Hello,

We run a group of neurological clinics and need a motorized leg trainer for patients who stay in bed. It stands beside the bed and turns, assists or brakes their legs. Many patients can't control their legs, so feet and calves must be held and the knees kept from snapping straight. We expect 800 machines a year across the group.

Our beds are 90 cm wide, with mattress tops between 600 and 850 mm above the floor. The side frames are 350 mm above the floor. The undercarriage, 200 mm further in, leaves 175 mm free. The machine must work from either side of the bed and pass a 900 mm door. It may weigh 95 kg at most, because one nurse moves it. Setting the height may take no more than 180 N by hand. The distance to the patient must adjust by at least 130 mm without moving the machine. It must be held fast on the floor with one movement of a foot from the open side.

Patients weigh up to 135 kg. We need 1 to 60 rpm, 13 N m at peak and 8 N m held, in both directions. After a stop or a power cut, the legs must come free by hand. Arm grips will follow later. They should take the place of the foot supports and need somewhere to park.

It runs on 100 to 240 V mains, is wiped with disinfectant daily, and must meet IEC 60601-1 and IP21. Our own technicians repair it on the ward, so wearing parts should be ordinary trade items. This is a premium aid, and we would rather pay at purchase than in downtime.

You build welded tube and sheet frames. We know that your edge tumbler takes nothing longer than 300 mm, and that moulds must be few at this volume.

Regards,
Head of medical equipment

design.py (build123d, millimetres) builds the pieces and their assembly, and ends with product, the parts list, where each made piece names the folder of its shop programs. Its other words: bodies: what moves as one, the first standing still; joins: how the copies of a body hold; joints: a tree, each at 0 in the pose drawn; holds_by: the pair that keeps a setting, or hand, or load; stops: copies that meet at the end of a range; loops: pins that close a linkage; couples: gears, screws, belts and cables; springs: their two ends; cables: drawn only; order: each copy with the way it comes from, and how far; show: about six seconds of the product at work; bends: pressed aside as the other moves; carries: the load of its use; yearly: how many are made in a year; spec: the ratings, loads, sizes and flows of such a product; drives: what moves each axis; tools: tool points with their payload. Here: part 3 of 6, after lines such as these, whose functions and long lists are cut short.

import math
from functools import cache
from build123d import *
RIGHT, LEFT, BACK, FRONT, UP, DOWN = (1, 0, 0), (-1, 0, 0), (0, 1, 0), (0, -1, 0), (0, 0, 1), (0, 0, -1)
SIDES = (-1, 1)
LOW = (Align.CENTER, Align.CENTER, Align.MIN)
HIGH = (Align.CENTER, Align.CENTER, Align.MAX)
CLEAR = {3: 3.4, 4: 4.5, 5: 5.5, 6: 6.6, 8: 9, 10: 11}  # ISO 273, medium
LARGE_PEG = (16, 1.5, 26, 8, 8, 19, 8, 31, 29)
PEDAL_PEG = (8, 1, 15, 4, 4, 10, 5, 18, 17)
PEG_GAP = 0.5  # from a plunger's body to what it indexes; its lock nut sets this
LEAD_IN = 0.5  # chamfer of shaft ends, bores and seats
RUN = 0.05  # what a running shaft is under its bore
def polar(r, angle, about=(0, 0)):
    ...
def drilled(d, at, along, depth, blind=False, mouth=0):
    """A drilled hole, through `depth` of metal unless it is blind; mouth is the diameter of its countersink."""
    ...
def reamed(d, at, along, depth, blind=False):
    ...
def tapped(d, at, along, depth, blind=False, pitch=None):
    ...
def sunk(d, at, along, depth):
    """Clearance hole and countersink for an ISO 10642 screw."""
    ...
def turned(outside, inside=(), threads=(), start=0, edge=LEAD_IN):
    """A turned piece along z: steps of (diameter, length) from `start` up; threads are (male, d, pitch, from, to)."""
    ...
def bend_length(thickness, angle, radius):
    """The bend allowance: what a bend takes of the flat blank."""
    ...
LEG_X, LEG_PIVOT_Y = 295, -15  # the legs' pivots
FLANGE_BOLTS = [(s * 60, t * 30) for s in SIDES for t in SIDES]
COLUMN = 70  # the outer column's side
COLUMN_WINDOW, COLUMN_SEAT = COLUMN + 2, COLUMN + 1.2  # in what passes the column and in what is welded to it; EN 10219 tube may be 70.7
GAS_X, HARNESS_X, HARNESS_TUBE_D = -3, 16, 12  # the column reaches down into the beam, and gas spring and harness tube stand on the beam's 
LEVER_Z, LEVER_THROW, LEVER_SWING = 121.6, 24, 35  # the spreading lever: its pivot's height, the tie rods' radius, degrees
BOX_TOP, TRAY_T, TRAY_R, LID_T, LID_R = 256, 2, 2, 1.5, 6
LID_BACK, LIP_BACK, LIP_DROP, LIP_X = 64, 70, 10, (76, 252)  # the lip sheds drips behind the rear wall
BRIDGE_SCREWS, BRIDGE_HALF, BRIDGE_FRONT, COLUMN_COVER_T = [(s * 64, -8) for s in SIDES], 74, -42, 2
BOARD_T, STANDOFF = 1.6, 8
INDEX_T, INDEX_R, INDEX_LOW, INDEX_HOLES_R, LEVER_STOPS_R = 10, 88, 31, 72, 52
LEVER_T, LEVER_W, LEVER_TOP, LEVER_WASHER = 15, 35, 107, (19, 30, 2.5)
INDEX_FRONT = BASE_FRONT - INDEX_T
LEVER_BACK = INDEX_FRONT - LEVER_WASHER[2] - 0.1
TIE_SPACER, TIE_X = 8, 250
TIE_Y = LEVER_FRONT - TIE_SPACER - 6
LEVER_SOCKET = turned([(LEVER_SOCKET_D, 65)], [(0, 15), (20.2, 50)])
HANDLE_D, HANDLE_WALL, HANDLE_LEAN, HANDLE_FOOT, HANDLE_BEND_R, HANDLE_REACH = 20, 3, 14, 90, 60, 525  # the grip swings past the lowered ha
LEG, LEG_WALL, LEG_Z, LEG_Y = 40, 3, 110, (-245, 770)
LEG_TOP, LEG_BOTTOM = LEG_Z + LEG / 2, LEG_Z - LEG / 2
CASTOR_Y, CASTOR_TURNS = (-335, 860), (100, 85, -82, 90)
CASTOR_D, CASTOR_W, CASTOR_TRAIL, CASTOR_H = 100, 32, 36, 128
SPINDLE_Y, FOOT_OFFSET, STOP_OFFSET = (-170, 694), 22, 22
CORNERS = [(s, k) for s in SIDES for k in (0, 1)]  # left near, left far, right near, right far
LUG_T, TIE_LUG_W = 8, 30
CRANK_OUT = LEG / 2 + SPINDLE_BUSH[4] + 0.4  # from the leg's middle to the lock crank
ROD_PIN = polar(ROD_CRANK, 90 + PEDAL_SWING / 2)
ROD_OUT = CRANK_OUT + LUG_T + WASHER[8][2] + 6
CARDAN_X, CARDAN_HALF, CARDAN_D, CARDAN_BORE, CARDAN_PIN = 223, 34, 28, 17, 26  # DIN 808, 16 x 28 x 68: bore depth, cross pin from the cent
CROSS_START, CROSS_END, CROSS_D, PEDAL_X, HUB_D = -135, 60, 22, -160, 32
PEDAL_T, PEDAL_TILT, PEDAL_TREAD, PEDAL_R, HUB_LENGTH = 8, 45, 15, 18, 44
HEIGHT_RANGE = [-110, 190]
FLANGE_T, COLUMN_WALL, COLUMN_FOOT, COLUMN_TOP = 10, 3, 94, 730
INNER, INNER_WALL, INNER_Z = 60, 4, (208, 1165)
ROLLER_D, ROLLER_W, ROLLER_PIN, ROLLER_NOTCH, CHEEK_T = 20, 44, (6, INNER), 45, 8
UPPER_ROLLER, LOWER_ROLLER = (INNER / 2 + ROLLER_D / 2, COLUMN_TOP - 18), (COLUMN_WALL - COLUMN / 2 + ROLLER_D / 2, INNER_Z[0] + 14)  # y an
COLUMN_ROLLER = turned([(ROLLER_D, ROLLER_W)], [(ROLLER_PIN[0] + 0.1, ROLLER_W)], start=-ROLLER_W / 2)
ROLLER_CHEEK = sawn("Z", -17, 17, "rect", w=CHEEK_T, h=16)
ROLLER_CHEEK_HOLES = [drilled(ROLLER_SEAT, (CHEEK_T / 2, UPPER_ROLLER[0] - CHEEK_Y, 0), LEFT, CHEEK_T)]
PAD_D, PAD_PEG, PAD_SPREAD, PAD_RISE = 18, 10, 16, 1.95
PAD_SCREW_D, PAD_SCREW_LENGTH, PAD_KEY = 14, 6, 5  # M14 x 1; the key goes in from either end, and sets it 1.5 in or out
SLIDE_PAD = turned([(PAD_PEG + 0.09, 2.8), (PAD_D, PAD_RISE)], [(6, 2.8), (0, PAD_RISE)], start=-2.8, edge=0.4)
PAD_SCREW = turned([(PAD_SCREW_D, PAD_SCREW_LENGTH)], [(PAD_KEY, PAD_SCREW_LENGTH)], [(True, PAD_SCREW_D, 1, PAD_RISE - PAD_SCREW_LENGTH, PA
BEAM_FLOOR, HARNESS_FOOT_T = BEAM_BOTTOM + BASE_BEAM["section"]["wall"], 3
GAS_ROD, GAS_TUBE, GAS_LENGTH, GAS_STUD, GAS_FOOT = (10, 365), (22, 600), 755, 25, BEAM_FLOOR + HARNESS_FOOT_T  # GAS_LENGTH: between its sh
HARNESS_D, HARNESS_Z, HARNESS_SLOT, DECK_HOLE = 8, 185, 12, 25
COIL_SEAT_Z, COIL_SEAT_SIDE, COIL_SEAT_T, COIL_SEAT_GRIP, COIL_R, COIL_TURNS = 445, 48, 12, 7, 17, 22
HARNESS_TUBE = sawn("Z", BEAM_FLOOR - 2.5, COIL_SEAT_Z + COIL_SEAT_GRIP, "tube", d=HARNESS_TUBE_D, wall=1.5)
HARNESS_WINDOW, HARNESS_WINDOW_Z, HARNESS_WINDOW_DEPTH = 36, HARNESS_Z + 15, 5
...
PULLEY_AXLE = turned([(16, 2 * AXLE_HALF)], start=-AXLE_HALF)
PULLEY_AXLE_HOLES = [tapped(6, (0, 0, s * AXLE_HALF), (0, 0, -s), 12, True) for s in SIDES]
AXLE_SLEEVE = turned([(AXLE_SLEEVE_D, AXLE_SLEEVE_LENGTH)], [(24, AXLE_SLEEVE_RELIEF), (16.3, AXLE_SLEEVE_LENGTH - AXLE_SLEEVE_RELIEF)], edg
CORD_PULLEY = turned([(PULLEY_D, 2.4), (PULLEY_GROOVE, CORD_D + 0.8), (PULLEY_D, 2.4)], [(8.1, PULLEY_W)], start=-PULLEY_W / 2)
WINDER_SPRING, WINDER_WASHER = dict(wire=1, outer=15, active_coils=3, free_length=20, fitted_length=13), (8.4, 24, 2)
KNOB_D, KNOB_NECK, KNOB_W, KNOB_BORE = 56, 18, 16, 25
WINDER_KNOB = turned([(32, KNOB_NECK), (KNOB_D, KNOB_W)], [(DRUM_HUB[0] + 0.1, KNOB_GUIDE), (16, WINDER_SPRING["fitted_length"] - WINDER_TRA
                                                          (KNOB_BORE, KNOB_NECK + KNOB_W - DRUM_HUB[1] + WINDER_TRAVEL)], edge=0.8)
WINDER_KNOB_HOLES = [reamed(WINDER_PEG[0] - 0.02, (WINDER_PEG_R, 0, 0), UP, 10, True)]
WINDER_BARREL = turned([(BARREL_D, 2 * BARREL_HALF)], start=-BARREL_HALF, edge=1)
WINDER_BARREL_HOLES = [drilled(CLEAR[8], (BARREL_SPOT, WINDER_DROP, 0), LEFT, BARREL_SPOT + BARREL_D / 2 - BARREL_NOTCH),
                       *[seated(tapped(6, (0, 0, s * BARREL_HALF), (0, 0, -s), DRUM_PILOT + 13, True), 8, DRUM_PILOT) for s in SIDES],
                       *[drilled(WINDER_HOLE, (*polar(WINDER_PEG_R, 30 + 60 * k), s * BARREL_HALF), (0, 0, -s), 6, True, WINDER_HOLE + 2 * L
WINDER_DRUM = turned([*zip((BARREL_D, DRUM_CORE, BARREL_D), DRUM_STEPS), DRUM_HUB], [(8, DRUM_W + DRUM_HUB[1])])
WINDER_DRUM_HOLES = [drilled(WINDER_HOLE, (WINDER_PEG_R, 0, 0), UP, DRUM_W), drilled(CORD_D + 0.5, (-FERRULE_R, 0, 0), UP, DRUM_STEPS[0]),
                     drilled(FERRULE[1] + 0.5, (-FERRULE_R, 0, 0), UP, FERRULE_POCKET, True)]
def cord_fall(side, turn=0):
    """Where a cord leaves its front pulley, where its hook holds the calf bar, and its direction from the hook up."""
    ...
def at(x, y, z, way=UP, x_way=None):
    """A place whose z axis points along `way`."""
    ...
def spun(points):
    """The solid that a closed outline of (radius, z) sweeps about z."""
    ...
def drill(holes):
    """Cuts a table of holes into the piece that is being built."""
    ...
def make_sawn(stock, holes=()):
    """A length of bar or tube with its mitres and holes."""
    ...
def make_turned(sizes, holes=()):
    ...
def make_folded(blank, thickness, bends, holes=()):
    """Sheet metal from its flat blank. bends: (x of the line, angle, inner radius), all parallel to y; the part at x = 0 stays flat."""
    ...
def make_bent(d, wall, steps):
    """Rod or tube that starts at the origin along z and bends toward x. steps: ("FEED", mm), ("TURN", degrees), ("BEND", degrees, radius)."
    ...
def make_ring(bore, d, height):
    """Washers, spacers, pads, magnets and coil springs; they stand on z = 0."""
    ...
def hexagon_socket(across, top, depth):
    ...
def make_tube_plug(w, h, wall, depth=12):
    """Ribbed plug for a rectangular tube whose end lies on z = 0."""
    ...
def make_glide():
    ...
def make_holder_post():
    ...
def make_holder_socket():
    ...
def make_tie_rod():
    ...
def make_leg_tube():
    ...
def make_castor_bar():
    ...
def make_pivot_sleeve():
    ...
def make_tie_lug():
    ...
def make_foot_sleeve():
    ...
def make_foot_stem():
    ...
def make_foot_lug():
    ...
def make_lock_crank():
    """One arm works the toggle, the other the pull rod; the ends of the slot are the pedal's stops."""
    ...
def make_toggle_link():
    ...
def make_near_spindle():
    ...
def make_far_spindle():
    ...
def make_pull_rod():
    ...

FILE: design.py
@cache
def make_castor_fork():
    axle = CASTOR_D / 2 - CASTOR_H
    with BuildPart() as fork:
        with BuildSketch(Plane.XZ) as cheek:
            Polygon((-20, -5.2), (24, -5.2), (CASTOR_TRAIL + 14, axle - 10), (CASTOR_TRAIL - 8, axle - 10), (-20, -20), align=None)
            fillet(cheek.vertices().group_by(Axis.Y)[0], 9)
        extrude(amount=20.5, both=True)
        with Locations((0, 0, -7.7)):
            Box(200, 36, 200, align=HIGH, mode=Mode.SUBTRACT)
            Cylinder(25, 2.5, align=LOW)
        with Locations(at(CASTOR_TRAIL, 0, axle, BACK)):
            Cylinder(6.8, 47)
            Cylinder(6.8, 36, mode=Mode.SUBTRACT)
            Cylinder(4, 36)
        Cylinder(6.1, 16, mode=Mode.SUBTRACT)
    return fork.part


@cache
def make_castor_wheel():
    with BuildPart() as wheel:
        Cylinder(CASTOR_D / 2, CASTOR_W)
        fillet(wheel.edges().filter_by(GeomType.CIRCLE), 9)
        Cylinder(37, CASTOR_W, mode=Mode.SUBTRACT)
        Cylinder(37, CASTOR_W - 8)
        Cylinder(9, 35.6)
        Hole(4.1)
    return wheel.part


def beside_leg(side, out, thickness, y, z, turn=0):
    """A flat piece that stands on the outer side of a leg."""
    return at(side * (LEG_X + out + thickness / 2) - thickness / 2, y, z, RIGHT) * Rot(0, 0, turn)


def outward(side, out, y, z):
    return at(side * (LEG_X + out), y, z, (side, 0, 0))

# ---------------------------------------------------------------- column

def column_seat():
    """The tube lies against its left and front sides; on the other two the weld fills what the tube's tolerance leaves."""
    with BuildSketch() as seat:
        with Locations((-COLUMN / 2, -COLUMN / 2)):
            RectangleRounded(COLUMN_SEAT, COLUMN_SEAT, 1.5 * COLUMN_WALL, align=(Align.MIN, Align.MIN))
    return seat.sketch


def make_column_flange():
    with BuildPart() as flange:
        with BuildSketch():
            RectangleRounded(156, 92, 8)
            add(column_seat(), mode=Mode.SUBTRACT)
            with Locations(*FLANGE_BOLTS):
                Circle(CLEAR[10] / 2, mode=Mode.SUBTRACT)
        extrude(amount=FLANGE_T)
    return flange.part


def roller_notch():
    """About a roller's axis; it is open toward +x, where the tube ends."""
    with BuildSketch() as notch:
        with Locations((-14, 0)):
            RectangleRounded(42, ROLLER_NOTCH, 5, align=(Align.MIN, Align.CENTER))
    return notch.sketch


def harness_slot():
    """From the inner column's lower end along +x; it passes the harness when the head is lowered."""
    with BuildSketch() as slot:
        SlotCenterPoint((40, 0), (HARNESS_Z + HARNESS_SLOT - HEIGHT_RANGE[0] - INNER_Z[0], 0), HARNESS_SLOT)
    return slot.sketch


def make_outer_column():
    with BuildPart() as column:
        add(make_sawn(OUTER_COLUMN, OUTER_COLUMN_HOLES))
        extrude(at(0, COLUMN / 2, UPPER_ROLLER[1], BACK, UP) * roller_notch(), amount=COLUMN_WALL + 1, dir=FRONT, mode=Mode.SUBTRACT)
    return column.part


def make_inner_column():
    with BuildPart() as column:
        add(make_sawn(INNER_COLUMN, INNER_COLUMN_HOLES))
        extrude(at(0, -INNER / 2, LOWER_ROLLER[1], FRONT, DOWN) * roller_notch(), amount=INNER_WALL + 1, dir=BACK, mode=Mode.SUBTRACT)
        extrude(at(INNER / 2, 0, INNER_Z[0], RIGHT, UP) * harness_slot(), amount=INNER_WALL + 1, dir=LEFT, mode=Mode.SUBTRACT)
    return column.part


@cache
def make_column_roller():
    return make_turned(COLUMN_ROLLER)


@cache
def make_roller_cheek():
    return make_sawn(ROLLER_CHEEK, ROLLER_CHEEK_HOLES)


def make_nut_strip():
    return make_sawn(NUT_STRIP, NUT_STRIP_HOLES)


def make_lid_bridge():
    """Welded all round the column, it lies under the lid's notch, takes the lid's two upper screws, and drains behind the rear wall."""
    with BuildPart() as bridge:
        with BuildSketch():
            with Locations((0, BRIDGE_FRONT)):
                RectangleRounded(2 * BRIDGE_HALF, LIP_BACK - BRIDGE_FRONT, 3, align=(Align.CENTER, Align.MIN))
            add(column_seat(), mode=Mode.SUBTRACT)
        extrude(amount=BRIDGE_T)
        drill(LID_BRIDGE_HOLES)
    return bridge.part


def make_column_cover():
    """Lies on the lid round the column, and covers the notch behind it."""
    with BuildPart() as cover:
        with BuildSketch() as outline:
            with Locations((0, BRIDGE_FRONT)):
                Rectangle(2 * BRIDGE_HALF, LIP_BACK + 2 - BRIDGE_FRONT, align=(Align.CENTER, Align.MIN))
            with Locations((0, COLUMN_WINDOW / 2)):
                Rectangle(COLUMN_WINDOW, 200, align=(Align.CENTER, Align.MAX), mode=Mode.SUBTRACT)
            fillet(outline.vertices(), 4)
            with Locations(*BRIDGE_SCREWS):
                Circle(CLEAR[5] / 2, mode=Mode.SUBTRACT)
        extrude(amount=COLUMN_COVER_T)
    return cover.part


@cache
def make_slide_pad():
    return make_turned(SLIDE_PAD)


@cache
def make_pad_screw():
    with BuildPart() as screw:
        add(make_turned(PAD_SCREW))
        hexagon_socket(PAD_KEY + 2 * RUN, PAD_RISE, PAD_SCREW_LENGTH)
    return screw.part


@cache
def make_clamp_boss():
    return make_turned(CLAMP_BOSS, CLAMP_BOSS_HOLES)


def make_bumper_peg():
    return make_sawn(BUMPER_PEG)


def make_cable_hook():
    return make_bent(WIRE, 0, CABLE_HOOK)


def bent_end(steps):
    """Where a bent rod ends, with z along it."""
    place = Location()
    for word, amount, *radius in steps:
        place *= Pos(0, 0, amount) if word == "FEED" else Rot(0, 0, amount) if word == "TURN" else Pos(radius[0], 0, 0) * Rot(0, amount, 0) * Pos(-radius[0], 0, 0)
    return place


def make_spring_bar():
    return make_sawn(SPRING_BAR, SPRING_BAR_HOLES)


def make_gas_spring_tube():
    """Its shoulder lies on z = 0, the stud points up."""
    d, length = GAS_TUBE
    return make_turned(turned([(d, length), (8, 12)], [(GAS_ROD[0] + 0.2, length - 6), (0, 18)], start=-length, edge=1))


def make_gas_spring_rod():
    """A key holds the stud while its nut is tightened."""
    with BuildPart() as rod:
        add(make_turned(turned([(8, GAS_STUD), GAS_ROD], start=-GAS_STUD, edge=0.4)))
        hexagon_socket(4, 3 - GAS_STUD, 4)
    return rod.part


def harness_window():
    """x runs along the tube."""
    with BuildSketch() as window:
        RectangleRounded(HARNESS_WINDOW, HARNESS_TUBE_D + 12, 5)
    return window.sketch


def make_harness_tube():
    with BuildPart() as tube:
        add(make_sawn(HARNESS_TUBE))
        extrude(at(HARNESS_TUBE_D / 2, 0, HARNESS_WINDOW_Z, RIGHT, UP) * harness_window(), amount=HARNESS_WINDOW_DEPTH, dir=LEFT, mode=Mode.SUBTRACT)
    return tube.part

def make_harness_foot():
    """The gas spring's rod clamps it to the beam's floor, where the tube's end finds a hole."""
    with BuildPart() as foot:
        with BuildSketch():
            SlotCenterPoint(((GAS_X + HARNESS_X) / 2, 0), (HARNESS_X, 0), 20)
            for d, x in ((8.4, GAS_X), (HARNESS_TUBE_D + 0.2, HARNESS_X)):
                with Locations((x, 0)):
                    Circle(d / 2, mode=Mode.SUBTRACT)
        extrude(amount=HARNESS_FOOT_T)
    return foot.part


def make_coil_seat():
    """Caps the harness tube, and steadies it on the gas spring's tube, which slides through."""
    with BuildPart() as seat:
        with BuildSketch():
            RectangleRounded(COIL_SEAT_SIDE, COIL_SEAT_SIDE, 6)
            with Locations((GAS_X, 0)):
                Circle(GAS_TUBE[0] / 2 + 0.3, mode=Mode.SUBTRACT)
        extrude(amount=COIL_SEAT_T)
        drill(COIL_SEAT_HOLES)
    return seat.part


def make_collar():
    return make_sawn(COLLAR, COLLAR_HOLES)


def make_collar_tube():
    return make_turned(COLLAR_TUBE, COLLAR_TUBE_HOLES)


def make_collar_hook():
    return make_bent(WIRE, 0, COLLAR_HOOK)


def make_collar_socket():
    return make_sawn(COLLAR_SOCKET)


def make_thumb_screw():
    with BuildPart() as screw:
        Cylinder(14, 14, align=LOW)
        with PolarLocations(14.5, 12):
            Cylinder(1.6, 14, align=LOW, mode=Mode.SUBTRACT)
        Cylinder(4, 50, align=HIGH)
        chamfer(screw.edges().sort_by(Axis.Z)[0], 0.8)
    return screw.part


def make_cable_gland():
    with BuildPart() as gland:
        add(spun([(HARNESS_D / 2, -7), (GLAND_D / 2, -7), (GLAND_D / 2, 0), (13, 0), (13, 19), (7, 26), (5.5, 36), (HARNESS_D / 2, 36)]))
        for z, height in ((0, 4), (9, 9)):
            with BuildSketch(Plane.XY.offset(z)):
                RegularPolygon(14, 6, major_radius=False)
                Circle(5, mode=Mode.SUBTRACT)
            extrude(amount=height)
    return gland.part

# ---------------------------------------------------------------- head, handlebar and display

def make_head_sleeve():
    return make_sawn(HEAD_SLEEVE, HEAD_SLEEVE_HOLES)


def head_shim_blank():
    """x runs across the column's right face toward the back, y up it. Its gauge is chosen to suit each lot of tube."""
    length = 2 * (SHIM_LAP - SHIM_LINE)
    with BuildSketch() as blank:
        with Locations((SHIM_LINE, 0)):
            RectangleRounded(length, HEAD_SCREWS_Z[2] - HEAD_SCREWS_Z[0] + 30, 3)
        with Locations([(0, z - HEAD_SCREWS_Z[1]) for z in HEAD_SCREWS_Z]):
            Circle(CLEAR[8] / 2, mode=Mode.SUBTRACT)
    return blank.sketch


def make_head_shim():
    return make_folded(head_shim_blank(), SHIM_T, SHIM_BENDS)


def make_cross_arm():
    with BuildPart() as arm:
        add(make_sawn(CROSS_ARM, CROSS_ARM_HOLES))
        with Locations((0, BOOM_Y, 0)):
            Cylinder(SWIVEL_D / 2, 2 * ARM, mode=Mode.SUBTRACT)
    return arm.part


def make_handlebar():
    return make_bent(BAR_D, BAR_WALL, HANDLEBAR)


def make_bar_grip(side):
    """Foam tube that is pushed on from the bar's end."""
    return make_bent(GRIP_D, (GRIP_D - BAR_D) / 2, [*BAR_SIDE, ("TURN", -90 * side), ("BEND", 90, BAR_R), ("FEED", BAR_HALF - BAR_R - GRIP_START)])


@cache
def make_bar_plug():
    bore = BAR_D - 2 * BAR_WALL
    return make_turned(turned([(GRIP_D, 4), (bore + 0.08, 12)], [(0, 4), (bore - 4, 12)], start=-4, edge=1))


def make_swivel_sleeve():
    return make_turned(SWIVEL_SLEEVE, SWIVEL_SLEEVE_HOLES)


def make_swivel_plate():
    """Carries the index plunger; its straight edge is the swivel's two stops."""
    with BuildPart() as plate:
        with BuildSketch() as outline:
            Circle(SWIVEL_PEG_R + 17)
            Circle(SWIVEL_D / 2 + 1, mode=Mode.SUBTRACT)
            with Locations((-SWIVEL_STOP_D / 2 - SWIVEL_PEG_R * math.sin(math.radians(SWIVEL_OVER)), 0)):
                Rectangle(100, 200, align=(Align.MIN, Align.CENTER), mode=Mode.SUBTRACT)
            fillet(outline.vertices().group_by(Axis.X)[-1], 2)
        extrude(amount=SWIVEL_PLATE_T)
        drill(SWIVEL_PLATE_HOLES)
    return plate.part


def make_head_socket():
    return make_turned(turned([(SOCKET_D, 8), (24, 3), (SOCKET_D, 8)], [(13, 19)], start=-8))


def make_head_plug():
    return make_turned(turned([(23, 12), (17, 4), (20, 16), (12, 12)], [(SOCKET_D, 7.5), (HARNESS_D, 36.5)], edge=1))


def stem_stop_slot():
    spare = math.degrees(0.3 / STEM_STOP_R)  # the slot is 0.6 wider than its pin
    with BuildSketch() as slot:
        SlotArc(Edge.make_circle(STEM_STOP_R, start_angle=90 - DISPLAY_SWING + spare, end_angle=90 + DISPLAY_SWING - spare), 4.6)
    return slot.sketch


def make_column_cap():
    """Its spigot is milled to suit each lot of tube."""
    with BuildPart() as cap:
        with BuildSketch():
            RectangleRounded(COLUMN, COLUMN, 1.5 * HEAD_WALL)
        extrude(amount=CAP_T)
        with BuildSketch():
            RectangleRounded(CAP_SIDE, CAP_SIDE, 4)
        extrude(amount=-CAP_DEPTH)
        Hole(STEM_BORE / 2)
        extrude(Pos(0, 0, CAP_T) * stem_stop_slot(), amount=4, dir=DOWN, mode=Mode.SUBTRACT)
        drill(COLUMN_CAP_HOLES)
    return cap.part


def make_stem_spigot():
    return make_turned(STEM_SPIGOT, STEM_SPIGOT_HOLES)


def make_stem_tube():
    return make_sawn(STEM_TUBE)


def make_stem_flange():
    with BuildPart() as flange:
        with BuildSketch():
            with Locations((0, STEM_AT)):
                RectangleRounded(72, 96, 10)
                SlotOverall(60, 22, rotation=90, mode=Mode.SUBTRACT)  # for the cable, and clear of the shell's gate
        extrude(amount=STEM_FLANGE_T)
        drill(STEM_FLANGE_HOLES)
    return flange.part


def display_oval(inset):
    """The housing's outline, four arcs, moved in by `inset`."""
    x, y, r = DISPLAY_W / 2 - DISPLAY_SIDE_R, DISPLAY_WIDEST, DISPLAY_SIDE_R - inset
    top, low = [90 - 2 * math.degrees(math.atan((rise - DISPLAY_SIDE_R) / x)) for rise in (DISPLAY_TOP - y, y - DISPLAY_LOW)]
    a, b = polar(r, top, (x, y)), polar(r, -low, (x, y))
    with BuildSketch() as oval:
        with BuildLine():
            ThreePointArc(b, (x + r, y), a)
            ThreePointArc(a, (0, DISPLAY_TOP - inset), (-a[0], a[1]))
            ThreePointArc((-a[0], a[1]), (-x - r, y), (-b[0], b[1]))
            ThreePointArc((-b[0], b[1]), (0, DISPLAY_LOW + inset), b)
        make_face()
    return oval.sketch


@cache
def display_body(inset, end, taper, radius):
    """A drafted, rounded solid from the seam to the height `end`."""
    with BuildPart() as body:
        extrude(Pos(0, 0, DISPLAY_SEAM) * display_oval(inset), amount=abs(end - DISPLAY_SEAM), dir=UP if end > DISPLAY_SEAM else DOWN)
        draft([f for f in body.faces() if f.geom_type != GeomType.PLANE], Plane((0, 0, DISPLAY_SEAM), z_dir=UP if end > DISPLAY_SEAM else DOWN), taper)
        fillet(body.edges().group_by(Axis.Z)[-1 if end > DISPLAY_SEAM else 0], radius)
    return body.part


def key_outline(grow, kind="menu"):
    with BuildSketch() as key:
        if kind == "stop":
            Circle(STOP_KEY_D / 2 + grow)
        elif kind == "start":
            SlotOverall(*(size + 2 * grow for size in START_KEY))
        else:
            r, low = KEY_W / 2 + grow, -KEY_H / 2 - grow
            with BuildLine():
                Polyline((-r, (KEY_H - KEY_W) / 2), (-r, low), (r, low), (r, (KEY_H - KEY_W) / 2))
                ThreePointArc((r, (KEY_H - KEY_W) / 2), (0, KEY_H / 2 + grow), (-r, (KEY_H - KEY_W) / 2))
            make_face()
            fillet(key.vertices().group_by(Axis.Y)[0], max(2 + grow, 1))
    return key.sketch


def face_openings():
    with BuildSketch() as openings:
        with Locations(SCREEN_AT):
            RectangleRounded(*SCREEN, 2)
        for x, y, turn in KEYS:
            add(Pos(x, y) * Rot(0, 0, turn) * key_outline(0.3))
        add(Pos(*STOP_KEY_AT) * key_outline(0.3, "stop"))
        add(Pos(*START_KEY_AT) * key_outline(0.3, "start"))
    return openings.sketch


def display_front_outside():
    with BuildPart() as outside:
        add(display_body(0, 0, 3, 8))
        extrude(display_oval(FOIL_INSET), amount=FOIL_T, dir=DOWN, mode=Mode.SUBTRACT)
    return outside.part


def make_display_front():
    with BuildPart() as shell:
        add(display_front_outside())
        add(display_body(DISPLAY_WALL, -FACE_T, 3, 8 - DISPLAY_WALL), mode=Mode.SUBTRACT)
        extrude(Pos(0, 0, DISPLAY_SEAM) * display_oval(DISPLAY_WALL / 2), amount=2.1, dir=UP, mode=Mode.SUBTRACT)  # rebate for the back's lip
        extrude(face_openings(), amount=FACE_T, dir=DOWN, mode=Mode.SUBTRACT)
        with Locations([(x, y, KEY_BOARD_Z) for x, y in DISPLAY_BOSSES]):
            Cone(3.7, 3.85, -KEY_BOARD_Z - FACE_T, align=LOW)
            Cylinder(2, -KEY_BOARD_Z - FACE_T, align=LOW, mode=Mode.SUBTRACT)
    return shell.part


def display_back_outside():
    return display_body(0, -DISPLAY_DEPTH, 5, 22)


def make_display_back():
    with BuildPart() as shell:
        add(display_back_outside())
        extrude(Pos(0, 0, DISPLAY_SEAM) * display_oval(DISPLAY_WALL / 2 + 0.1), amount=2, dir=UP)  # lip
        extrude(Pos(0, 0, DISPLAY_SEAM) * display_oval(DISPLAY_WALL), amount=2, dir=UP, mode=Mode.SUBTRACT)
        add(display_body(DISPLAY_WALL, DISPLAY_WALL - DISPLAY_DEPTH, 5, 22 - DISPLAY_WALL), mode=Mode.SUBTRACT)
        with BuildSketch(Plane.XY.offset(-DISPLAY_DEPTH)):
            with Locations(*DISPLAY_POSTS):
                Circle(CLEAR[3] / 2)
            with Locations(*STEM_SCREWS):
                Circle(CLEAR[4] / 2)
            with Locations((0, STEM_AT)):
                SlotOverall(44, 22, rotation=90)
        extrude(amount=DISPLAY_WALL, mode=Mode.SUBTRACT)
    return shell.part


def make_key_foil():
    with BuildPart() as foil:
        extrude(display_oval(FOIL_INSET + 0.2) - face_openings(), amount=FOIL_T, dir=UP)
    return foil.part


def key_outside(kind):
    with BuildPart() as key:
        extrude(key_outline(0, kind), amount=2.5 - KEY_BOARD_Z, dir=UP)
        fillet(key.edges().group_by(Axis.Z)[-1], 1.5)
        extrude(key_outline(1.5, kind), amount=-FACE_T - KEY_BOARD_Z, dir=UP)
    return key.part


@cache
def make_key(kind="menu"):
    """Silicone cap that stands on the board; its top gives, and the post under it presses a tact switch."""
    with BuildPart() as key:
        add(key_outside(kind))
        extrude(key_outline(-1.5, kind), amount=0.5 - KEY_BOARD_Z, dir=UP, mode=Mode.SUBTRACT)
        with Locations((0, 0, 5.5)):
            Cylinder(2, 5.5, align=LOW)
    return key.part


def make_stop_key():
    return make_key("stop")


def make_start_key():
    return make_key("start")


def make_screen():
    with BuildPart() as screen:
        Box(SCREEN[0] + 10, SCREEN[1] + 9, 6, align=HIGH)
        with BuildSketch():
            RectangleRounded(SCREEN[0] - 0.6, SCREEN[1] - 0.6, 2)
        extrude(amount=FACE_T - FOIL_T)
    return screen.part


def make_display_board():
    with BuildPart() as board:
        with BuildSketch():
            add(display_oval(DISPLAY_BOARD_INSET))
            with Locations(*DISPLAY_BOSSES):
                Circle(1.6, mode=Mode.SUBTRACT)
            with Locations(SCREEN_SLOT):
                SlotOverall(24, 3, mode=Mode.SUBTRACT)
        extrude(amount=BOARD_T)
    return board.part


@cache
def make_standoff(d, across, length, stud):
    """Male and female hexagon standoff: it stands on z = 0 with its stud down."""
    with BuildPart() as standoff:
        with BuildSketch():
            RegularPolygon(across / 2, 6, major_radius=False)
        extrude(amount=length)
        Cylinder(d / 2, stud, align=HIGH)
        with Locations((0, 0, length)):
            Cylinder(d / 2, 9, align=HIGH, mode=Mode.SUBTRACT)
    return standoff.part


def make_o_ring(bore, cord):
    with BuildPart() as ring:
        Torus((bore + cord) / 2, cord / 2)
    return ring.part


def display_place():
    return Location((0, 0, STEM_MITRE_Z), (90 - DISPLAY_LEAN, 0, 0)) * Pos(0, -STEM_AT, DISPLAY_DEPTH + STEM_FLANGE_T)

# ---------------------------------------------------------------- boom

def make_outer_boom():
    with BuildPart() as boom:
        add(make_sawn(OUTER_BOOM, OUTER_BOOM_HOLES))
        with Locations((ACCESS_X, 0, 0)):
            Cylinder(ACCESS_D / 2, BOOM_H, align=LOW, mode=Mode.SUBTRACT)
    return boom.part


def cable_slot():
    with BuildSketch() as slot:
        SlotCenterPoint(((CABLE_SLOT[0] + CABLE_SLOT[1]) / 2, 0), (CABLE_SLOT[1], 0), CABLE_SLOT[2])
    return slot.sketch


def make_inner_boom():
    with BuildPart() as boom:
        add(make_sawn(INNER_BOOM, INNER_BOOM_HOLES))
        extrude(cable_slot(), amount=SLIDER_H, dir=UP, mode=Mode.SUBTRACT)
    return boom.part


def make_index_ring():
    return make_turned(INDEX_RING, INDEX_RING_HOLES)


def make_swivel_pivot():
    return make_turned(SWIVEL_PIVOT)


def make_ring_nut():
    with BuildPart() as nut:
        add(spun([(20, 0), (26, 0), (29, 2), (29, 9), (20, 9)]))
        with PolarLocations(29, 4):
            Box(5, 6, 20, mode=Mode.SUBTRACT)
    return nut.part


def make_end_block():
    """Its screws locate it in height; its width is cut to suit each lot of tube."""
    with BuildPart() as block:
        with BuildSketch():
            RectangleRounded(BOOM_W - 2 * BOOM_WALL - 0.2, BOOM_H - 2 * BOOM_WALL - 2.6, 3)
        extrude(amount=END_T)
        drill(END_BLOCK_HOLES)
    return block.part


def make_lead_screw():
    return make_turned(LEAD_SCREW, LEAD_SCREW_HOLES)


def make_lead_nut():
    return make_turned(LEAD_NUT, LEAD_NUT_HOLES)


def make_mast_nut():
    return make_sawn(MAST_NUT, MAST_NUT_HOLES)


def make_nut_plate():
    """Welded on the inner boom's end."""
    with BuildPart() as plate:
        with BuildSketch():
            RectangleRounded(SLIDER_W - BOOM_WALL, SLIDER_H - BOOM_WALL, 3)
            Circle(13.1, mode=Mode.SUBTRACT)
        extrude(amount=NUT_PLATE_T)
        drill(NUT_PLATE_HOLES)
    return plate.part


def make_handwheel():
    with BuildPart() as wheel:
        with BuildSketch(Plane.XZ) as section:
            Polygon((6, 0), (14, 0), (15, 18), (50, 18), (50, 44), (32, 44), (28, 34), (0, 34), (0, 30), (6, 30), align=None)
            fillet([v for v in section.vertices() if v.X > 49], 10)
        revolve(axis=Axis.Z)
        with Locations((0, 36, 40)):
            add(spun([(0, 0), (5, 0), (5, 14), (7, 24), (8, 44), (6.5, 54), (3, 57), (0, 57)]))
        drill([drilled(4, (-15, 0, HANDWHEEL_PIN), RIGHT, 30)])
    return wheel.part


def make_access_plug():
    return make_turned(turned([(ACCESS_D + 0.08, BOOM_WALL), (ACCESS_D + 6, 1.6)], [(ACCESS_D - 3, BOOM_WALL), (0, 1.6)], start=-BOOM_WALL))

# ---------------------------------------------------------------- crank drive

def drive_plate_outline(far):
    with BuildSketch() as outline:
        Circle(PLATE_R)
        with Locations((TAIL_X, CRANK_DROP - TAIL_HALF)):
            RectangleRounded(-TAIL_X, 2 * TAIL_HALF - far * TAIL_CABLE, 4, align=(Align.MIN, Align.MIN))
        if far:  # the motor slides to tighten its belt
            with Locations((-38, CRANK_DROP + TAIL_HALF - TAIL_CABLE)):
                RectangleRounded(60, 40, 4, align=(Align.MAX, Align.MIN), mode=Mode.SUBTRACT)
            for (x, y), width in [(MOTOR_AT, 20), *[(spot, CLEAR[4]) for spot in MOTOR_SCREWS]]:
                with Locations((x, y)):
                    SlotCenterToCenter(3, width, rotation=heading(COUNTER_AT, MOTOR_AT), mode=Mode.SUBTRACT)
        else:  # and so does the idler
            SlotArc(Edge.make_circle(IDLER_R, start_angle=IDLER_SLOT[0], end_angle=IDLER_SLOT[1]), IDLER_SLOT_W, mode=Mode.SUBTRACT)
    return outline.sketch


def drive_plate(far):
    """The near plate's inner face is its underside, the far plate's its top."""
    d, width = COUNTER_SEAT
    inner, way = (PLATE_T, DOWN) if far else (0, UP)
    with BuildPart() as plate:
        extrude(drive_plate_outline(far), amount=PLATE_T, dir=UP)
        drill([reamed(CUP_D, (0, 0, inner), way, PLATE_T), drilled(COUNTER_RELIEF, (*COUNTER_AT, inner), way, PLATE_T), *(FAR_PLATE_HOLES if far else NEAR_PLATE_HOLES)])
        add(at(*COUNTER_AT, inner, way) * spun([(0, 0), (d / 2 + LEAD_IN, 0), (d / 2, LEAD_IN), (d / 2, width), (0, width)]), mode=Mode.SUBTRACT)
    return plate.part


def make_near_plate():
    return drive_plate(False)


def make_far_plate():
    return drive_plate(True)


def make_plate_post():
    return make_turned(PLATE_POST, PLATE_POST_HOLES)


def make_tail_post():
    return make_turned(TAIL_POST, TAIL_POST_HOLES)


def make_bearing_cup():
    return make_turned(BEARING_CUP)


def make_idler():
    """The roller, with its bearings; it lies about the belt's middle."""
    return make_turned(turned([(IDLER_D, IDLER_W)], [(IDLER_HUB_D + 0.1, IDLER_W)], start=-IDLER_W / 2))


def make_idler_hub():
    """Its collar stands on z = 0."""
    collar = NEAR_FACE - CRANK_BELT["z"] - IDLER_W / 2 - 0.1
    return make_turned(turned([(16, collar), (IDLER_HUB_D, IDLER_W + 0.1)], [(6, collar + IDLER_W + 0.1)], edge=0.3))


def make_key_block(key):
    """A parallel key where it lies in its shaft, on the side of +x."""
    with BuildPart() as block:
        with BuildSketch(Plane.YZ.offset(key["d"] / 2 - key["depth"])):
            with Locations((0, key["z"])):
                SlotOverall(key["length"], key["w"], rotation=90)
        extrude(amount=key["w"])
    return block.part


def make_crank_shaft():
    with BuildPart() as shaft:
        add(make_turned(CRANK_SHAFT, CRANK_SHAFT_HOLES))
        for s in SIDES:
            with BuildSketch(Plane.XY.offset(s * ARM_IN)):
                Rectangle(30, 30)
                Rectangle(SQUARE - RUN, SQUARE - RUN, mode=Mode.SUBTRACT)
            extrude(amount=s * ARM_T, mode=Mode.SUBTRACT)
        add(make_key_block(CRANK_KEY), mode=Mode.SUBTRACT)
    return shaft.part


def make_countershaft():
    with BuildPart() as shaft:
        add(make_turned(COUNTERSHAFT))
        add(make_key_block(COUNTER_KEY), mode=Mode.SUBTRACT)
    return shaft.part


def crank_arm_outline():
    with BuildSketch() as outline:
        with Locations((ARM_TAIL, 0)):
            Rectangle(ARM_TIP - ARM_TAIL, ARM_W, align=(Align.MIN, Align.CENTER))
        fillet(outline.vertices(), 3)
    return outline.sketch


def make_crank_arm():
    with BuildPart() as arm:
        extrude(crank_arm_outline(), amount=ARM_T, dir=UP)
        with BuildSketch():
            Rectangle(-ARM_TAIL, ARM_SLIT, align=(Align.MAX, Align.CENTER))
            Rectangle(SQUARE, SQUARE)
        extrude(amount=ARM_T, mode=Mode.SUBTRACT)
        drill(CRANK_ARM_HOLES)
    return arm.part


def cover_solid(inset):
    """One half of the round housing, from the seam up, moved in by `inset`."""
    with BuildPart() as solid:
        with BuildSketch(Plane.XZ) as section:
            r, top = COVER_R - inset, COVER_HALF - inset
            Polygon((0, 0), (r, 0), (r - top * math.tan(math.radians(COVER_DRAFT)), top), (0, top), align=None)
            fillet(section.vertices().group_by(Axis.Y)[-1].sort_by(Axis.X)[-1], COVER_EDGE - inset)
        revolve(axis=Axis.Z)
    return solid.part


def cover_wells(grow):
    """The three wells that the screws sit in; grown by a wall, they are the bosses inside."""
    floor = COVER_SEAT + COVER_WALL - grow
    return [Pos(*polar(COVER_SCREW_R, 120 * k), floor) * Solid.make_cone(4.3 + grow, 4.6 + grow, COVER_HALF - floor) for k in range(3)]


def cover_notch():
    """The way in for the boom. It is symmetric about x, so that one cover serves both sides."""
    height = SLIDER_W / 2 + 0.4
    edge = [polar(COVER_R + s * 10, -NOTCH_HALF) for s in SIDES]
    with BuildPart() as notch:
        with BuildSketch():
            Polygon(*edge, (COVER_R + 10, 0), *[(x, -y) for x, y in edge[::-1]], align=None)
        extrude(amount=height)
        draft(notch.faces().filter_by(Plane.XY, reverse=True), Plane.XY.offset(height), SHUT_OFF)
    return notch.part


def gate_pocket():
    reach, width, depth = GATE_POCKET
    return Rot(0, 0, -COVER_GATE_ANGLE) * Pos(COVER_R - COVER_WALL, 0) * Box(2 * reach, width, depth, align=LOW)


@cache
def make_drive_cover():
    with BuildPart() as cover:
        add(cover_solid(0))
        add(cover_solid(COVER_WALL), mode=Mode.SUBTRACT)
        add(cover_wells(COVER_WALL))
        fillet(cover.edges().filter_by_position(Axis.Z, COVER_HALF - COVER_WALL, COVER_HALF - COVER_WALL).filter_by(lambda edge: edge.radius < 10), 1)
        add([*cover_wells(0), cover_notch(), gate_pocket()], mode=Mode.SUBTRACT)
        with Locations((0, 0, COVER_HALF)):
            Hole(SHAFT_D / 2 + 1)
            with PolarLocations(COVER_SCREW_R, 3):
                Hole(CLEAR[4] / 2)
    return cover.part


def make_hub_ring():
    return make_ring(*HUB_RING)


def along_belt(wheels, s, out):
    """The point `s` along the belt from where it leaves the first wheel, and `out` from its pitch line."""
    for (way, run, wrap), (a, ra), (b, rb) in zip(belt_path(wheels), wheels, wheels[1:] + wheels[:1]):
        if s < run:
            return polar(s, way, polar(ra + out, way + 90, a))
        s -= run + abs(rb) * math.radians(wrap)
        if s < 1e-6:
            return polar(rb + out, way + 90 - math.copysign(wrap, rb) - math.degrees(s / rb), b)


def make_belt(belt, wheels):
    tooth = [(-0.31, 0), (-0.26, 0.22), (-0.11, 0.38), (0.11, 0.38), (0.26, 0.22), (0.31, 0)]
    inside = Wire.make_polygon([along_belt(wheels, (k + 0.5 + u) * BELT_PITCH, -BELT_LAND - depth * BELT_PITCH) for k in range(belt["teeth"]) for u, depth in tooth])
    with BuildPart() as band:
        with BuildLine() as back:
            for (way, run, wrap), (a, ra), (b, rb) in zip(belt_path(wheels), wheels, wheels[1:] + wheels[:1]):
                arc = [polar(rb + BELT_BACK, way + 90 - math.copysign(wrap, rb) * k / 2, b) for k in range(3)]
                Line(polar(ra + BELT_BACK, way + 90, a), arc[0])
                ThreePointArc(*arc)
        extrude(Face(back.wire(), [inside]), amount=belt["width"] / 2, both=True)
    return band.part


def make_pulley(belt, wheels, which, section, width, key=None, turn=0):
    """A toothed pulley whose grooves meet the belt's teeth once it is turned by `turn`. section: its turned outline, as (radius, z)."""
    (way, run, _), teeth, large = belt_path(wheels)[0], belt[which], which == "large"
    tip = wheels[large][1] - BELT_LAND
    with BuildPart() as pulley:
        add(spun(section))
        with BuildSketch(Plane.XY.offset(belt["z"])):
            Circle(tip)
            Circle(tip - 0.7 * BELT_PITCH, mode=Mode.SUBTRACT)
            with PolarLocations(tip, teeth, start_angle=way + 90 - turn + (0.5 + large * run / BELT_PITCH) * 360 / teeth):
                SlotOverall(0.86 * BELT_PITCH, 0.65 * BELT_PITCH, mode=Mode.SUBTRACT)
        extrude(amount=width / 2, both=True)
        if key:
            Box(key["d"] / 2 - key["depth"] + key["w"] + 0.2, key["w"], 100, align=(Align.MIN, Align.CENTER, Align.CENTER), mode=Mode.SUBTRACT)
    return pulley.part

def make_crank_pulley():
    section = [(10, -2), (17, -2), (17, 3), (52, 3), (52, 1), (55.2, 1), (55.2, 17), (52, 17), (52, 8), (17, 8), (17, 12), (13.5, 12), (13.5, 12.8), (10, 12.8)]
    with BuildPart() as pulley:
        add(make_pulley(CRANK_BELT, CRANK_WHEELS, "large", section, 16, CRANK_KEY, CRANK_POSE))
        with PolarLocations(min(math.hypot(*spot) for spot in MOTOR_SCREWS), 6, start_angle=30):
            Hole(PULLEY_HOLE / 2)
    return pulley.part


def make_counter_pulley():
    section = [(5, 0), (14, 0), (14, 1), (9.5, 1), (9.5, 17), (14, 17), (14, 18), (6.9, 18), (6.9, 18.8), (5, 18.8)]
    return make_pulley(CRANK_BELT, CRANK_WHEELS, "small", section, 16, COUNTER_KEY)


def make_middle_pulley():
    section = [(5, -14), (6.9, -14), (6.9, -12.5), (26.5, -12.5), (26.5, -1.5), (9, -1.5), (9, 0), (5, 0)]
    return make_pulley(MOTOR_BELT, MOTOR_WHEELS, "large", section, 11, COUNTER_KEY)


def make_motor_pulley():
    section = [(3, -21), (6.5, -21), (6.5, -13), (9, -13), (9, -12), (5, -12), (5, -2), (9, -2), (9, -1), (3, -1)]
    with BuildPart() as pulley:
        add(make_pulley(MOTOR_BELT, MOTOR_WHEELS, "small", section, 10))
        drill([drilled(3, (6.5, 0, -17), LEFT, 3.5)])
    return pulley.part


def make_motor():
    """Its face lies on z = 0; the encoder's cap is behind, and the sockets for power and sensors point along x."""
    with BuildPart() as motor:
        Cylinder(MOTOR_D / 2, MOTOR_LENGTH, align=HIGH)
        Cylinder(ENCODER_D / 2, MOTOR_LENGTH + ENCODER_LENGTH, align=HIGH)
        chamfer(motor.edges().filter_by(GeomType.CIRCLE).filter_by(lambda edge: edge.radius > ENCODER_D / 2), 0.8)
        with Locations([(MOTOR_D / 2, s * 5.5, -MOTOR_LENGTH / 2) for s in SIDES]):
            Box(12, 9, 16)
        Cylinder(MOTOR_SHAFT[0] / 2 + 0.03, 12, align=HIGH, mode=Mode.SUBTRACT)
        with Locations([polar(MOTOR_PCD / 2, angle) for angle in MOTOR_HOLES]):
            Cylinder(2, 7, align=HIGH, mode=Mode.SUBTRACT)
    return motor.part


def make_rotor():
    d, length = MOTOR_SHAFT
    with BuildPart() as rotor:
        add(make_turned(turned([(d, length + 11.9)], start=-11.9)))
        with Locations((d / 2 - 0.5, 0, 1)):
            Box(d, d, length, align=(Align.MIN, Align.CENTER, Align.MIN), mode=Mode.SUBTRACT)
    return rotor.part


def make_set_screw(d, length):
    with BuildPart() as screw:
        add(make_turned(turned([(d, length)], start=-length, edge=0.1 * d)))
        hexagon_socket(d / 2, 0, d / 2)
    return screw.part

# ---------------------------------------------------------------- pedals

def make_pedal_axle():
    return make_turned(PEDAL_AXLE, PEDAL_AXLE_HOLES)


def make_pedal_housing():
    return make_turned(PEDAL_HOUSING, PEDAL_HOUSING_HOLES)


def shell_bracket_blank():
    """x runs from the axle back to the bend and on under the sole, y toward the toes."""
    end = BRACKET_LINE - bend_length(BRACKET_T, 90, BRACKET_T) / 2 - (SHELL_Z + 42 - BRACKET_Z - 2 * BRACKET_T)
    spare = math.degrees(0.3 / ANKLE_PIN)  # the slot is 0.6 wider than its pin
    with BuildSketch() as blank:
        Polygon((end, -60), (-40, -60), (0, -64), (36, -64), (36, 0), (20, 30), (end, 30), align=None)
        fillet(blank.vertices(), 10)
        Circle(13, mode=Mode.SUBTRACT)
        with Locations((-62, BRACKET_WINDOWS_Y)):
            RectangleRounded(56, 54, 12, mode=Mode.SUBTRACT)
        with Locations((BRACKET_LINE - 52, BRACKET_WINDOWS_Y)):
            RectangleRounded(62, 36, 12, mode=Mode.SUBTRACT)
        with Locations(ANKLE):
            SlotArc(Edge.make_circle(ANKLE_PIN, start_angle=spare - ANKLE_SWING, end_angle=ANKLE_SWING - spare), 4.6, mode=Mode.SUBTRACT)
    return blank.sketch


def shell_bracket_holes(side):
    face = BRACKET_T * (side > 0)  # the outer one
    return [*[sunk(5, (x, y, face), (0, 0, -side), BRACKET_T) for x, y in HOUSING_SCREWS], tapped(ANKLE_SCREW, (*ANKLE, face), (0, 0, -side), BRACKET_T),
            *[tapped(5, (-SOLE - BRACKET_T, y, face + side * (SHELL_Z + across - BRACKET_Z - BRACKET_T)), RIGHT, BRACKET_T) for y, across in SHELL_SCREWS]]


def shell_bracket(side):
    return make_folded(shell_bracket_blank(), BRACKET_T, [(BRACKET_LINE, side * 90, BRACKET_T)], shell_bracket_holes(side))


def make_left_bracket():
    return shell_bracket(1)


def make_right_bracket():
    return shell_bracket(-1)


def sole_outline(inset, toe_inset=None):
    """x runs from the heel to the toes."""
    toe_inset = toe_inset or inset
    with BuildSketch() as outline:
        with Locations((SHELL_HEEL + inset, 0)):
            Rectangle(SHELL_TOE - SHELL_HEEL - inset - toe_inset, SHELL_W - 2 * inset, align=(Align.MIN, Align.CENTER))
        fillet(outline.vertices().group_by(Axis.X)[0], HEEL_R - inset)
        fillet(outline.vertices().group_by(Axis.X)[-1], TOE_R - toe_inset)
    return outline.sketch


def shell_tub(inset):
    """The drafted solid that the shell is cut from, moved in by `inset`."""
    with BuildPart() as tub:
        extrude(Pos(0, 0, inset) * sole_outline(inset), amount=170, dir=UP)
        draft(tub.faces().filter_by(Plane.XY, reverse=True), Plane.XY, -SHELL_DRAFT)
        fillet(tub.edges().group_by(Axis.Z)[0], 4.5 - inset)
    return tub.part


def strap_slots():
    with BuildSketch() as slots:
        for x, lean, _ in FOOT_STRAPS:
            with Locations([(x + 1.5 * math.tan(math.radians(lean)), s * (STRAP_HALF - STRAP_T / 2)) for s in SIDES]):
                RectangleRounded(STRAP_W + 5, STRAP_T + 1.6, 1)
        with Locations(*SHELL_SCREWS):
            Circle(CLEAR[5] / 2)
    return slots.sketch


def shell_edge(side):
    """All that lies above the shell's edge: a tall guard toward the crank, a low rim outside."""
    with BuildPart() as above:
        for points, way in ((SHELL_GUARD, side), (SHELL_RIM, -side)):
            toe, heel = (SHELL_TOE - TOE_R - 1, TOE_HEIGHT), (SHELL_HEEL + 4, HEEL_HEIGHT)
            with BuildSketch(Plane.XZ):
                with BuildLine():
                    Spline(toe, *points, heel)
                    Polyline(heel, (SHELL_HEEL - 20, HEEL_HEIGHT), (SHELL_HEEL - 20, 180), (SHELL_TOE + 20, 180), (SHELL_TOE + 20, TOE_HEIGHT), toe)
                make_face()
            extrude(amount=SHELL_W, dir=(0, -way, 0))
    return above.part


def foot_shell(side):
    with BuildPart() as shell:
        add(shell_tub(0))
        add([shell_tub(SHELL_WALL), shell_edge(side)], mode=Mode.SUBTRACT)
        extrude(strap_slots(), amount=SHELL_WALL, dir=UP, mode=Mode.SUBTRACT)
    return shell.part


def make_left_shell():
    return foot_shell(1)


def make_right_shell():
    return foot_shell(-1)


def make_shell_liner():
    with BuildPart() as liner:
        with BuildSketch():
            add(sole_outline(SHELL_W / 2 - STRAP_HALF + STRAP_T + 1, SHELL_WALL + 1.5))
            with Locations(*SHELL_SCREWS):
                Circle(5.5, mode=Mode.SUBTRACT)
        extrude(amount=LINER_T)
    return liner.part


def heel_pad_blank():
    with BuildSketch() as blank:
        RectangleRounded(SHELL_W - 2 * HEEL_R + 2 * bend_length(LINER_T, HEEL_WRAP, HEEL_PAD_R) + 14, HEEL_PAD, 5)
    return blank.sketch


def make_heel_pad():
    return make_folded(heel_pad_blank(), LINER_T, HEEL_PAD_BENDS)


def make_foot_strap(x, lean, height):
    """A closed band: under the sole, up through its slots and over the foot."""
    shift = math.tan(math.radians(lean))
    with BuildPart() as strap:
        with BuildSketch(Plane.YZ):
            for inset, mode in ((0, Mode.ADD), (STRAP_T, Mode.SUBTRACT)):
                r, low, spring = STRAP_HALF - inset, inset - STRAP_T, height - STRAP_HALF
                with BuildLine():
                    Polyline((-r, spring), (-r, low), (r, low), (r, spring))
                    ThreePointArc((r, spring), (0, spring + r), (-r, spring))
                make_face(mode=mode)
        extrude(amount=200, both=True)
        with BuildSketch(Plane.XZ):
            Polygon(*[(x + s * STRAP_W / 2 + z * shift, z) for s, z in ((-1, -5), (1, -5), (1, height + 5), (-1, height + 5))], align=None)
        extrude(amount=SHELL_W, both=True, mode=Mode.INTERSECT)
    return strap.part


def make_calf_tube():
    return make_sawn(CALF_TUBE, CALF_TUBE_HOLES)


def make_ankle_sleeve():
    return make_turned(ANKLE_SLEEVE)


def make_calf_slider():
    start, end = CALF_PIN - CALF_RANGE[1] - 10, CUFF_X + CUFF_SCREW + 10
    with BuildPart() as slider:
        with BuildSketch() as outline:
            Polygon((start, -SLIDER_BAR / 2), (end, -SLIDER_BAR / 2), (end, SLIDER_BAR / 2), (CORD_PIN[0] + 16, SLIDER_BAR / 2), (CORD_PIN[0] + 8, CORD_PIN[1] + 9),
                    (CORD_PIN[0] - 8, CORD_PIN[1] + 9), (CORD_PIN[0] - 16, SLIDER_BAR / 2), (start, SLIDER_BAR / 2), align=None)
            fillet(outline.vertices(), 5)
            with Locations((CALF_PIN, 0)):
                SlotOverall(*SLIDER_SLOT, mode=Mode.SUBTRACT)
        extrude(amount=SLIDER_T)
        drill(CALF_SLIDER_HOLES)
    return slider.part


def calf_cuff_blank():
    """x runs from the screws down and round under the calf."""
    with BuildSketch() as blank:
        with Locations((-14, 0)):
            RectangleRounded(14 + 2 * CUFF_BENDS[0][0] - CUFF_DROP + 12, CUFF_LENGTH, 10, align=(Align.MIN, Align.CENTER))
        with Locations((CUFF_DROP - 18, 0)):
            RectangleRounded(*CUFF_WINDOW, mode=Mode.SUBTRACT)
        with Locations([(0, s * CUFF_SCREW) for s in SIDES]):
            Circle(CLEAR[5] / 2, mode=Mode.SUBTRACT)
    return blank.sketch


def make_calf_cuff():
    return make_folded(calf_cuff_blank(), CUFF_T, CUFF_BENDS)


def cuff_pad_blank():
    with BuildSketch() as blank:
        with Locations((-1, 0)):
            RectangleRounded(2 * CUFF_PAD_BENDS[0][0] + 8, CUFF_LENGTH - 6, 4, align=(Align.MIN, Align.CENTER))
    return blank.sketch


def make_cuff_pad():
    return make_folded(cuff_pad_blank(), CUFF_PAD_T, CUFF_PAD_BENDS)


def make_cuff_strap():
    """A closed band round cuff and calf; it lies on the cuff's curve and stands off its straight end. Over the shin its end lies back on it."""
    r = CUFF_R + CUFF_T
    with BuildPart() as strap:
        with BuildSketch():
            for grow, mode in ((STRAP_T, Mode.ADD), (0, Mode.SUBTRACT)):
                with BuildLine():
                    arc = CenterArc((0, 0), r + grow, 150, 120 + CUFF_WRAP - 90)
                    corner = polar(math.hypot(r + grow, 13), 180 + CUFF_WRAP + math.degrees(math.atan(13 / (r + grow))))
                    Line(arc @ 1, corner)
                    over = ThreePointArc(corner, polar(r + grow, 60), arc @ 0)
                make_face(mode=mode)
                if grow:
                    lap = over.edge().trim(3 / over.length, CUFF_LAP / over.length)
            trace(lap, line_width=1.8 * STRAP_T)
        extrude(amount=CUFF_STRAP_W / 2, both=True)
    return strap.part


@cache
def make_cuff_buckle():
    """A frame with a middle bar; the strap runs along x."""
    length, width, thickness = BUCKLE
    with BuildPart() as buckle:
        with BuildSketch():
            RectangleRounded(length, width, 4)
            with GridLocations(11, 1, 2, 1):
                RectangleRounded(6, CUFF_STRAP_W + 1, 1, mode=Mode.SUBTRACT)
        extrude(amount=thickness)
        fillet(buckle.faces().sort_by(Axis.Z)[-1].outer_wire().edges(), 1.5)
    return buckle.part


@cache
def make_cord_hook():
    """Snap hook with a crimp shank, which points along y."""
    with BuildPart() as hook:
        with BuildSketch():
            Polygon((-7.8, 2), (7.8, 2), (3, 29), (-3, 29), align=None)
            Circle(8.1)
            Polygon((-2.6, 0), (2.6, 0), (0.6, 20), (-0.6, 20), align=None, mode=Mode.SUBTRACT)
            Circle(4.05, mode=Mode.SUBTRACT)
        extrude(amount=2, both=True)
        with Locations(at(0, 27, 0, BACK)):
            Cylinder(CORD_D / 2 + 1, HOOK_LENGTH - 27, align=LOW)
        with Locations(at(0, CORD_START, 0, BACK)):
            Cylinder(CORD_D / 2, HOOK_LENGTH, align=LOW, mode=Mode.SUBTRACT)
    return hook.part


# ---------------------------------------------------------------- calf guide

def make_mast_foot():
    with BuildPart() as foot:
        with BuildSketch():
            with Locations((MAST_TOE_X - MAST_X, 0)):
                RectangleRounded(MAST_TOE_X - MAST_SCREW_X + 14, 50, 5, align=(Align.MAX, Align.CENTER))
            with Locations((MAST_SCREW_X - MAST_X, 0)):
                Circle(CLEAR[8] / 2, mode=Mode.SUBTRACT)
        extrude(amount=MAST_FOOT_T)
        drill(MAST_FOOT_HOLES)
    return foot.part


def make_mast():
    return make_sawn(MAST_TUBE, MAST_TUBE_HOLES)


def make_guide_arm():
    return make_sawn(GUIDE_ARM, GUIDE_ARM_HOLES)


def make_arm_nut():
    with BuildPart() as nut:
        add(make_tube_plug(MAST, MAST, MAST_WALL, 20))
        Box(MAST - 7, MAST - 7, 20, align=HIGH)
        Cylinder(4, 50, mode=Mode.SUBTRACT)
    return nut.part


def make_pulley_axle():
    return make_turned(PULLEY_AXLE, PULLEY_AXLE_HOLES)


def make_pulley_guard():
    return make_ring(6.2, PULLEY_D + 5, GUARD_T)


def make_axle_sleeve():
    return make_turned(AXLE_SLEEVE)


def make_cord_pulley():
    return make_turned(CORD_PULLEY)


def make_winder_barrel():
    with BuildPart() as barrel:
        add(make_turned(WINDER_BARREL, WINDER_BARREL_HOLES))
        with Locations((BARREL_NOTCH - BARREL_D / 2, 0, 0)):  # the arm's end sits in this notch
            Box(20, BARREL_D, BARREL_JAWS, align=(Align.MAX, Align.CENTER, Align.CENTER), mode=Mode.SUBTRACT)
        with Locations(at(BARREL_SPOT, WINDER_DROP, 0, RIGHT)):  # and the knob's spacer on this spot face
            Cylinder(8, BARREL_D, align=LOW, mode=Mode.SUBTRACT)
    return barrel.part


def make_winder_drum():
    return make_turned(WINDER_DRUM, WINDER_DRUM_HOLES)


def make_winder_knob():
    """Its rim is knurled."""
    return make_turned(WINDER_KNOB, WINDER_KNOB_HOLES)


def make_winder_spring():
    return make_ring(WINDER_SPRING["outer"] - 2 * WINDER_SPRING["wire"], WINDER_SPRING["outer"], WINDER_SPRING["fitted_length"])


def make_winder_cap():
    return make_turned(turned([(KNOB_BORE + 0.08, 4), (32, 2)], [(KNOB_BORE - 3, 4), (0, 2)], start=-4, edge=0.8))


def make_expander(side):
    """The cord's fall, from its hook up to the front pulley."""
    leaves, pin, _ = cord_fall(side)
    return make_ring(0, CORD_D, math.dist(leaves, pin) - CORD_START)


def outside(side, x, y, z, turn=0):
    """A place on the left or right of the boom's middle, with its z axis outward."""
    return at(x, y, side * z, (0, 0, side), (*polar(1, turn), 0))


def flat_on(side, z, thickness):
    """A flat piece that lies from z outward on either side, the same way up."""
    return Pos(0, 0, z if side > 0 else -z - thickness)


if __name__ == "__main__":
    lid_top = BOX_TOP + LID_T
    socket_at = Pos(0, LEVER_BACK - LEVER_T / 2, LEVER_Z + LEVER_TOP)
    lever_peg_at = at(0, INDEX_FRONT - PEG_GAP - LARGE_PEG[2], LEVER_Z + INDEX_HOLES_R, FRONT)
    handle_at = socket_at * at(0, 0, LEVER_SOCKET["inside"][0][1], UP, FRONT)
    grip_at = handle_at * Pos(HANDLE_BEND_R, 0, HANDLE_FOOT) * Rot(0, HANDLE_LEAN, 0) * Pos(-HANDLE_BEND_R, 0, HANDLE_REACH)
    tie_ends = [((x, TIE_Y, LEVER_Z + s * LEVER_THROW), (way, 0, 0), bore) for s in SIDES for x, way, bore in ((0, s, BACK), (s * TIE_X, -s, UP))]
    glide, post, socket, tie_rod = make_glide(), make_holder_post(), make_holder_socket(), make_tie_rod()
    leg, castor_bar, pivot_sleeve, tie_lug, foot_sleeve, pull_rod = make_leg_tube(), make_castor_bar(), make_pivot_sleeve(), make_tie_lug(), make_foot_sleeve(), make_pull_rod()
    foot_stem, foot_lug, lock_crank, toggle_link, near_spindle, far_spindle = make_foot_stem(), make_foot_lug(), make_lock_crank(), make_toggle_link(), make_near_spindle(), make_far_spindle()
    feet = [Pos(s * LEG_X, SPINDLE_Y[k] + FOOT_OFFSET, 0) for s, k in CORNERS]
    castors = [Location((s * LEG_X, CASTOR_Y[k], LEG_TOP), (0, 0, turn)) for (s, k), turn in zip(CORNERS, CASTOR_TURNS)]
    pull_ends = [((s * (LEG_X + ROD_OUT), SPINDLE_Y[k] + ROD_PIN[0], LEG_Z + ROD_PIN[1]), (0, 1 - 2 * k, 0), RIGHT) for s, k in CORNERS]
    cross_y, crank_face = SPINDLE_Y[0], CRANK_OUT + LUG_T
    outer_yokes = [at(s * CARDAN_X, cross_y, LEG_Z, (s, 0, 0), BACK) for s in SIDES]
    inner_yokes = [at(s * CARDAN_X, cross_y, LEG_Z, (-s, 0, 0), UP) for s in SIDES]
    pedal_at = Location((PEDAL_X, cross_y, LEG_Z), (PEDAL_TILT, 0, 0))
    pedal_plate_at = pedal_at * at(0, 0, HUB_D / 2, UP, BACK)
    hooks = [at(w[0] * (COLUMN / 2 - HOOK_SEAT), y, z, w, tip) for w, y, z, tip in CABLE_HOOKS]
    collar_screw_z = COLLAR_Z + COLLAR_HOLES[0]["at"][2]
    collar_hooks = [at(s * (COLUMN / 2 + 28), 0, collar_screw_z - 7, DOWN, (s, 0, 0)) for s in SIDES]
    cable_hook, collar_hook, collar_tube, thumb_screw = make_cable_hook(), make_collar_hook(), make_collar_tube(), make_thumb_screw()
    bar_ends = [at(s * BAR_HALF, BAR_Y - 2 * BAR_R - BAR_REACH, BAR_Z - BAR_R - BAR_DROP, UP, BACK) for s in SIDES]
    swivel_peg_at = at(-SWIVEL_PEG_R, BOOM_Y, SWIVEL_LOW - SWIVEL_BUSH[4] + PEG_GAP + LARGE_PEG[2], UP, BACK)
    cap_at, display = Pos(0, 0, HEAD_Z[1]), display_place()
    boom = Pos(0, BOOM_Y, BOOM_Z)
    nut_at = boom * at(SLIDER_REAR, 0, 0, RIGHT)
    drive = at(CRANK_X, BOOM_Y, CRANK_Z, FRONT)
    crank, counter, rotor = drive * Rot(0, 0, CRANK_POSE), drive * Pos(*COUNTER_AT), drive * Pos(*MOTOR_AT)
    plates = [(NEAR_FACE, UP), (FAR_FACE, DOWN)]  # each plate's inner face, and the way out
    arms = [crank * at(0, 0, ARM_IN, UP), crank * at(0, 0, -ARM_IN, DOWN, LEFT)]
    covers = [drive * at(0, 0, 0, way, (*polar(1, COVER_NOTCH), 0)) for _, way in plates]
    plate_post, bearing_cup, crank_arm = make_plate_post(), make_bearing_cup(), make_crank_arm()
    pedals = [(s, drive * Location((*polar(s * CRANK_R, CRANK_POSE), 0), (0, 0, SHELL_TILT))) for _, _, s in PEDAL_SIDES]
    pedal_pegs = [place * at(CRANK_R + PEDAL_SOCKET / 2 + PEG_GAP + PEDAL_PEG[2], 0, ARM_T / 2, RIGHT) for place in arms]
    soles = [place * at(-SOLE, 0, s * SHELL_Z, RIGHT, BACK) for s, place in pedals]
    calves = [(s, place * Pos(*ANKLE)) for s, place in pedals]
    cuffs = [place * outside(s, CUFF_X, 0, CALF_Z + SLIDER_T / 2, -90) for s, place in calves]
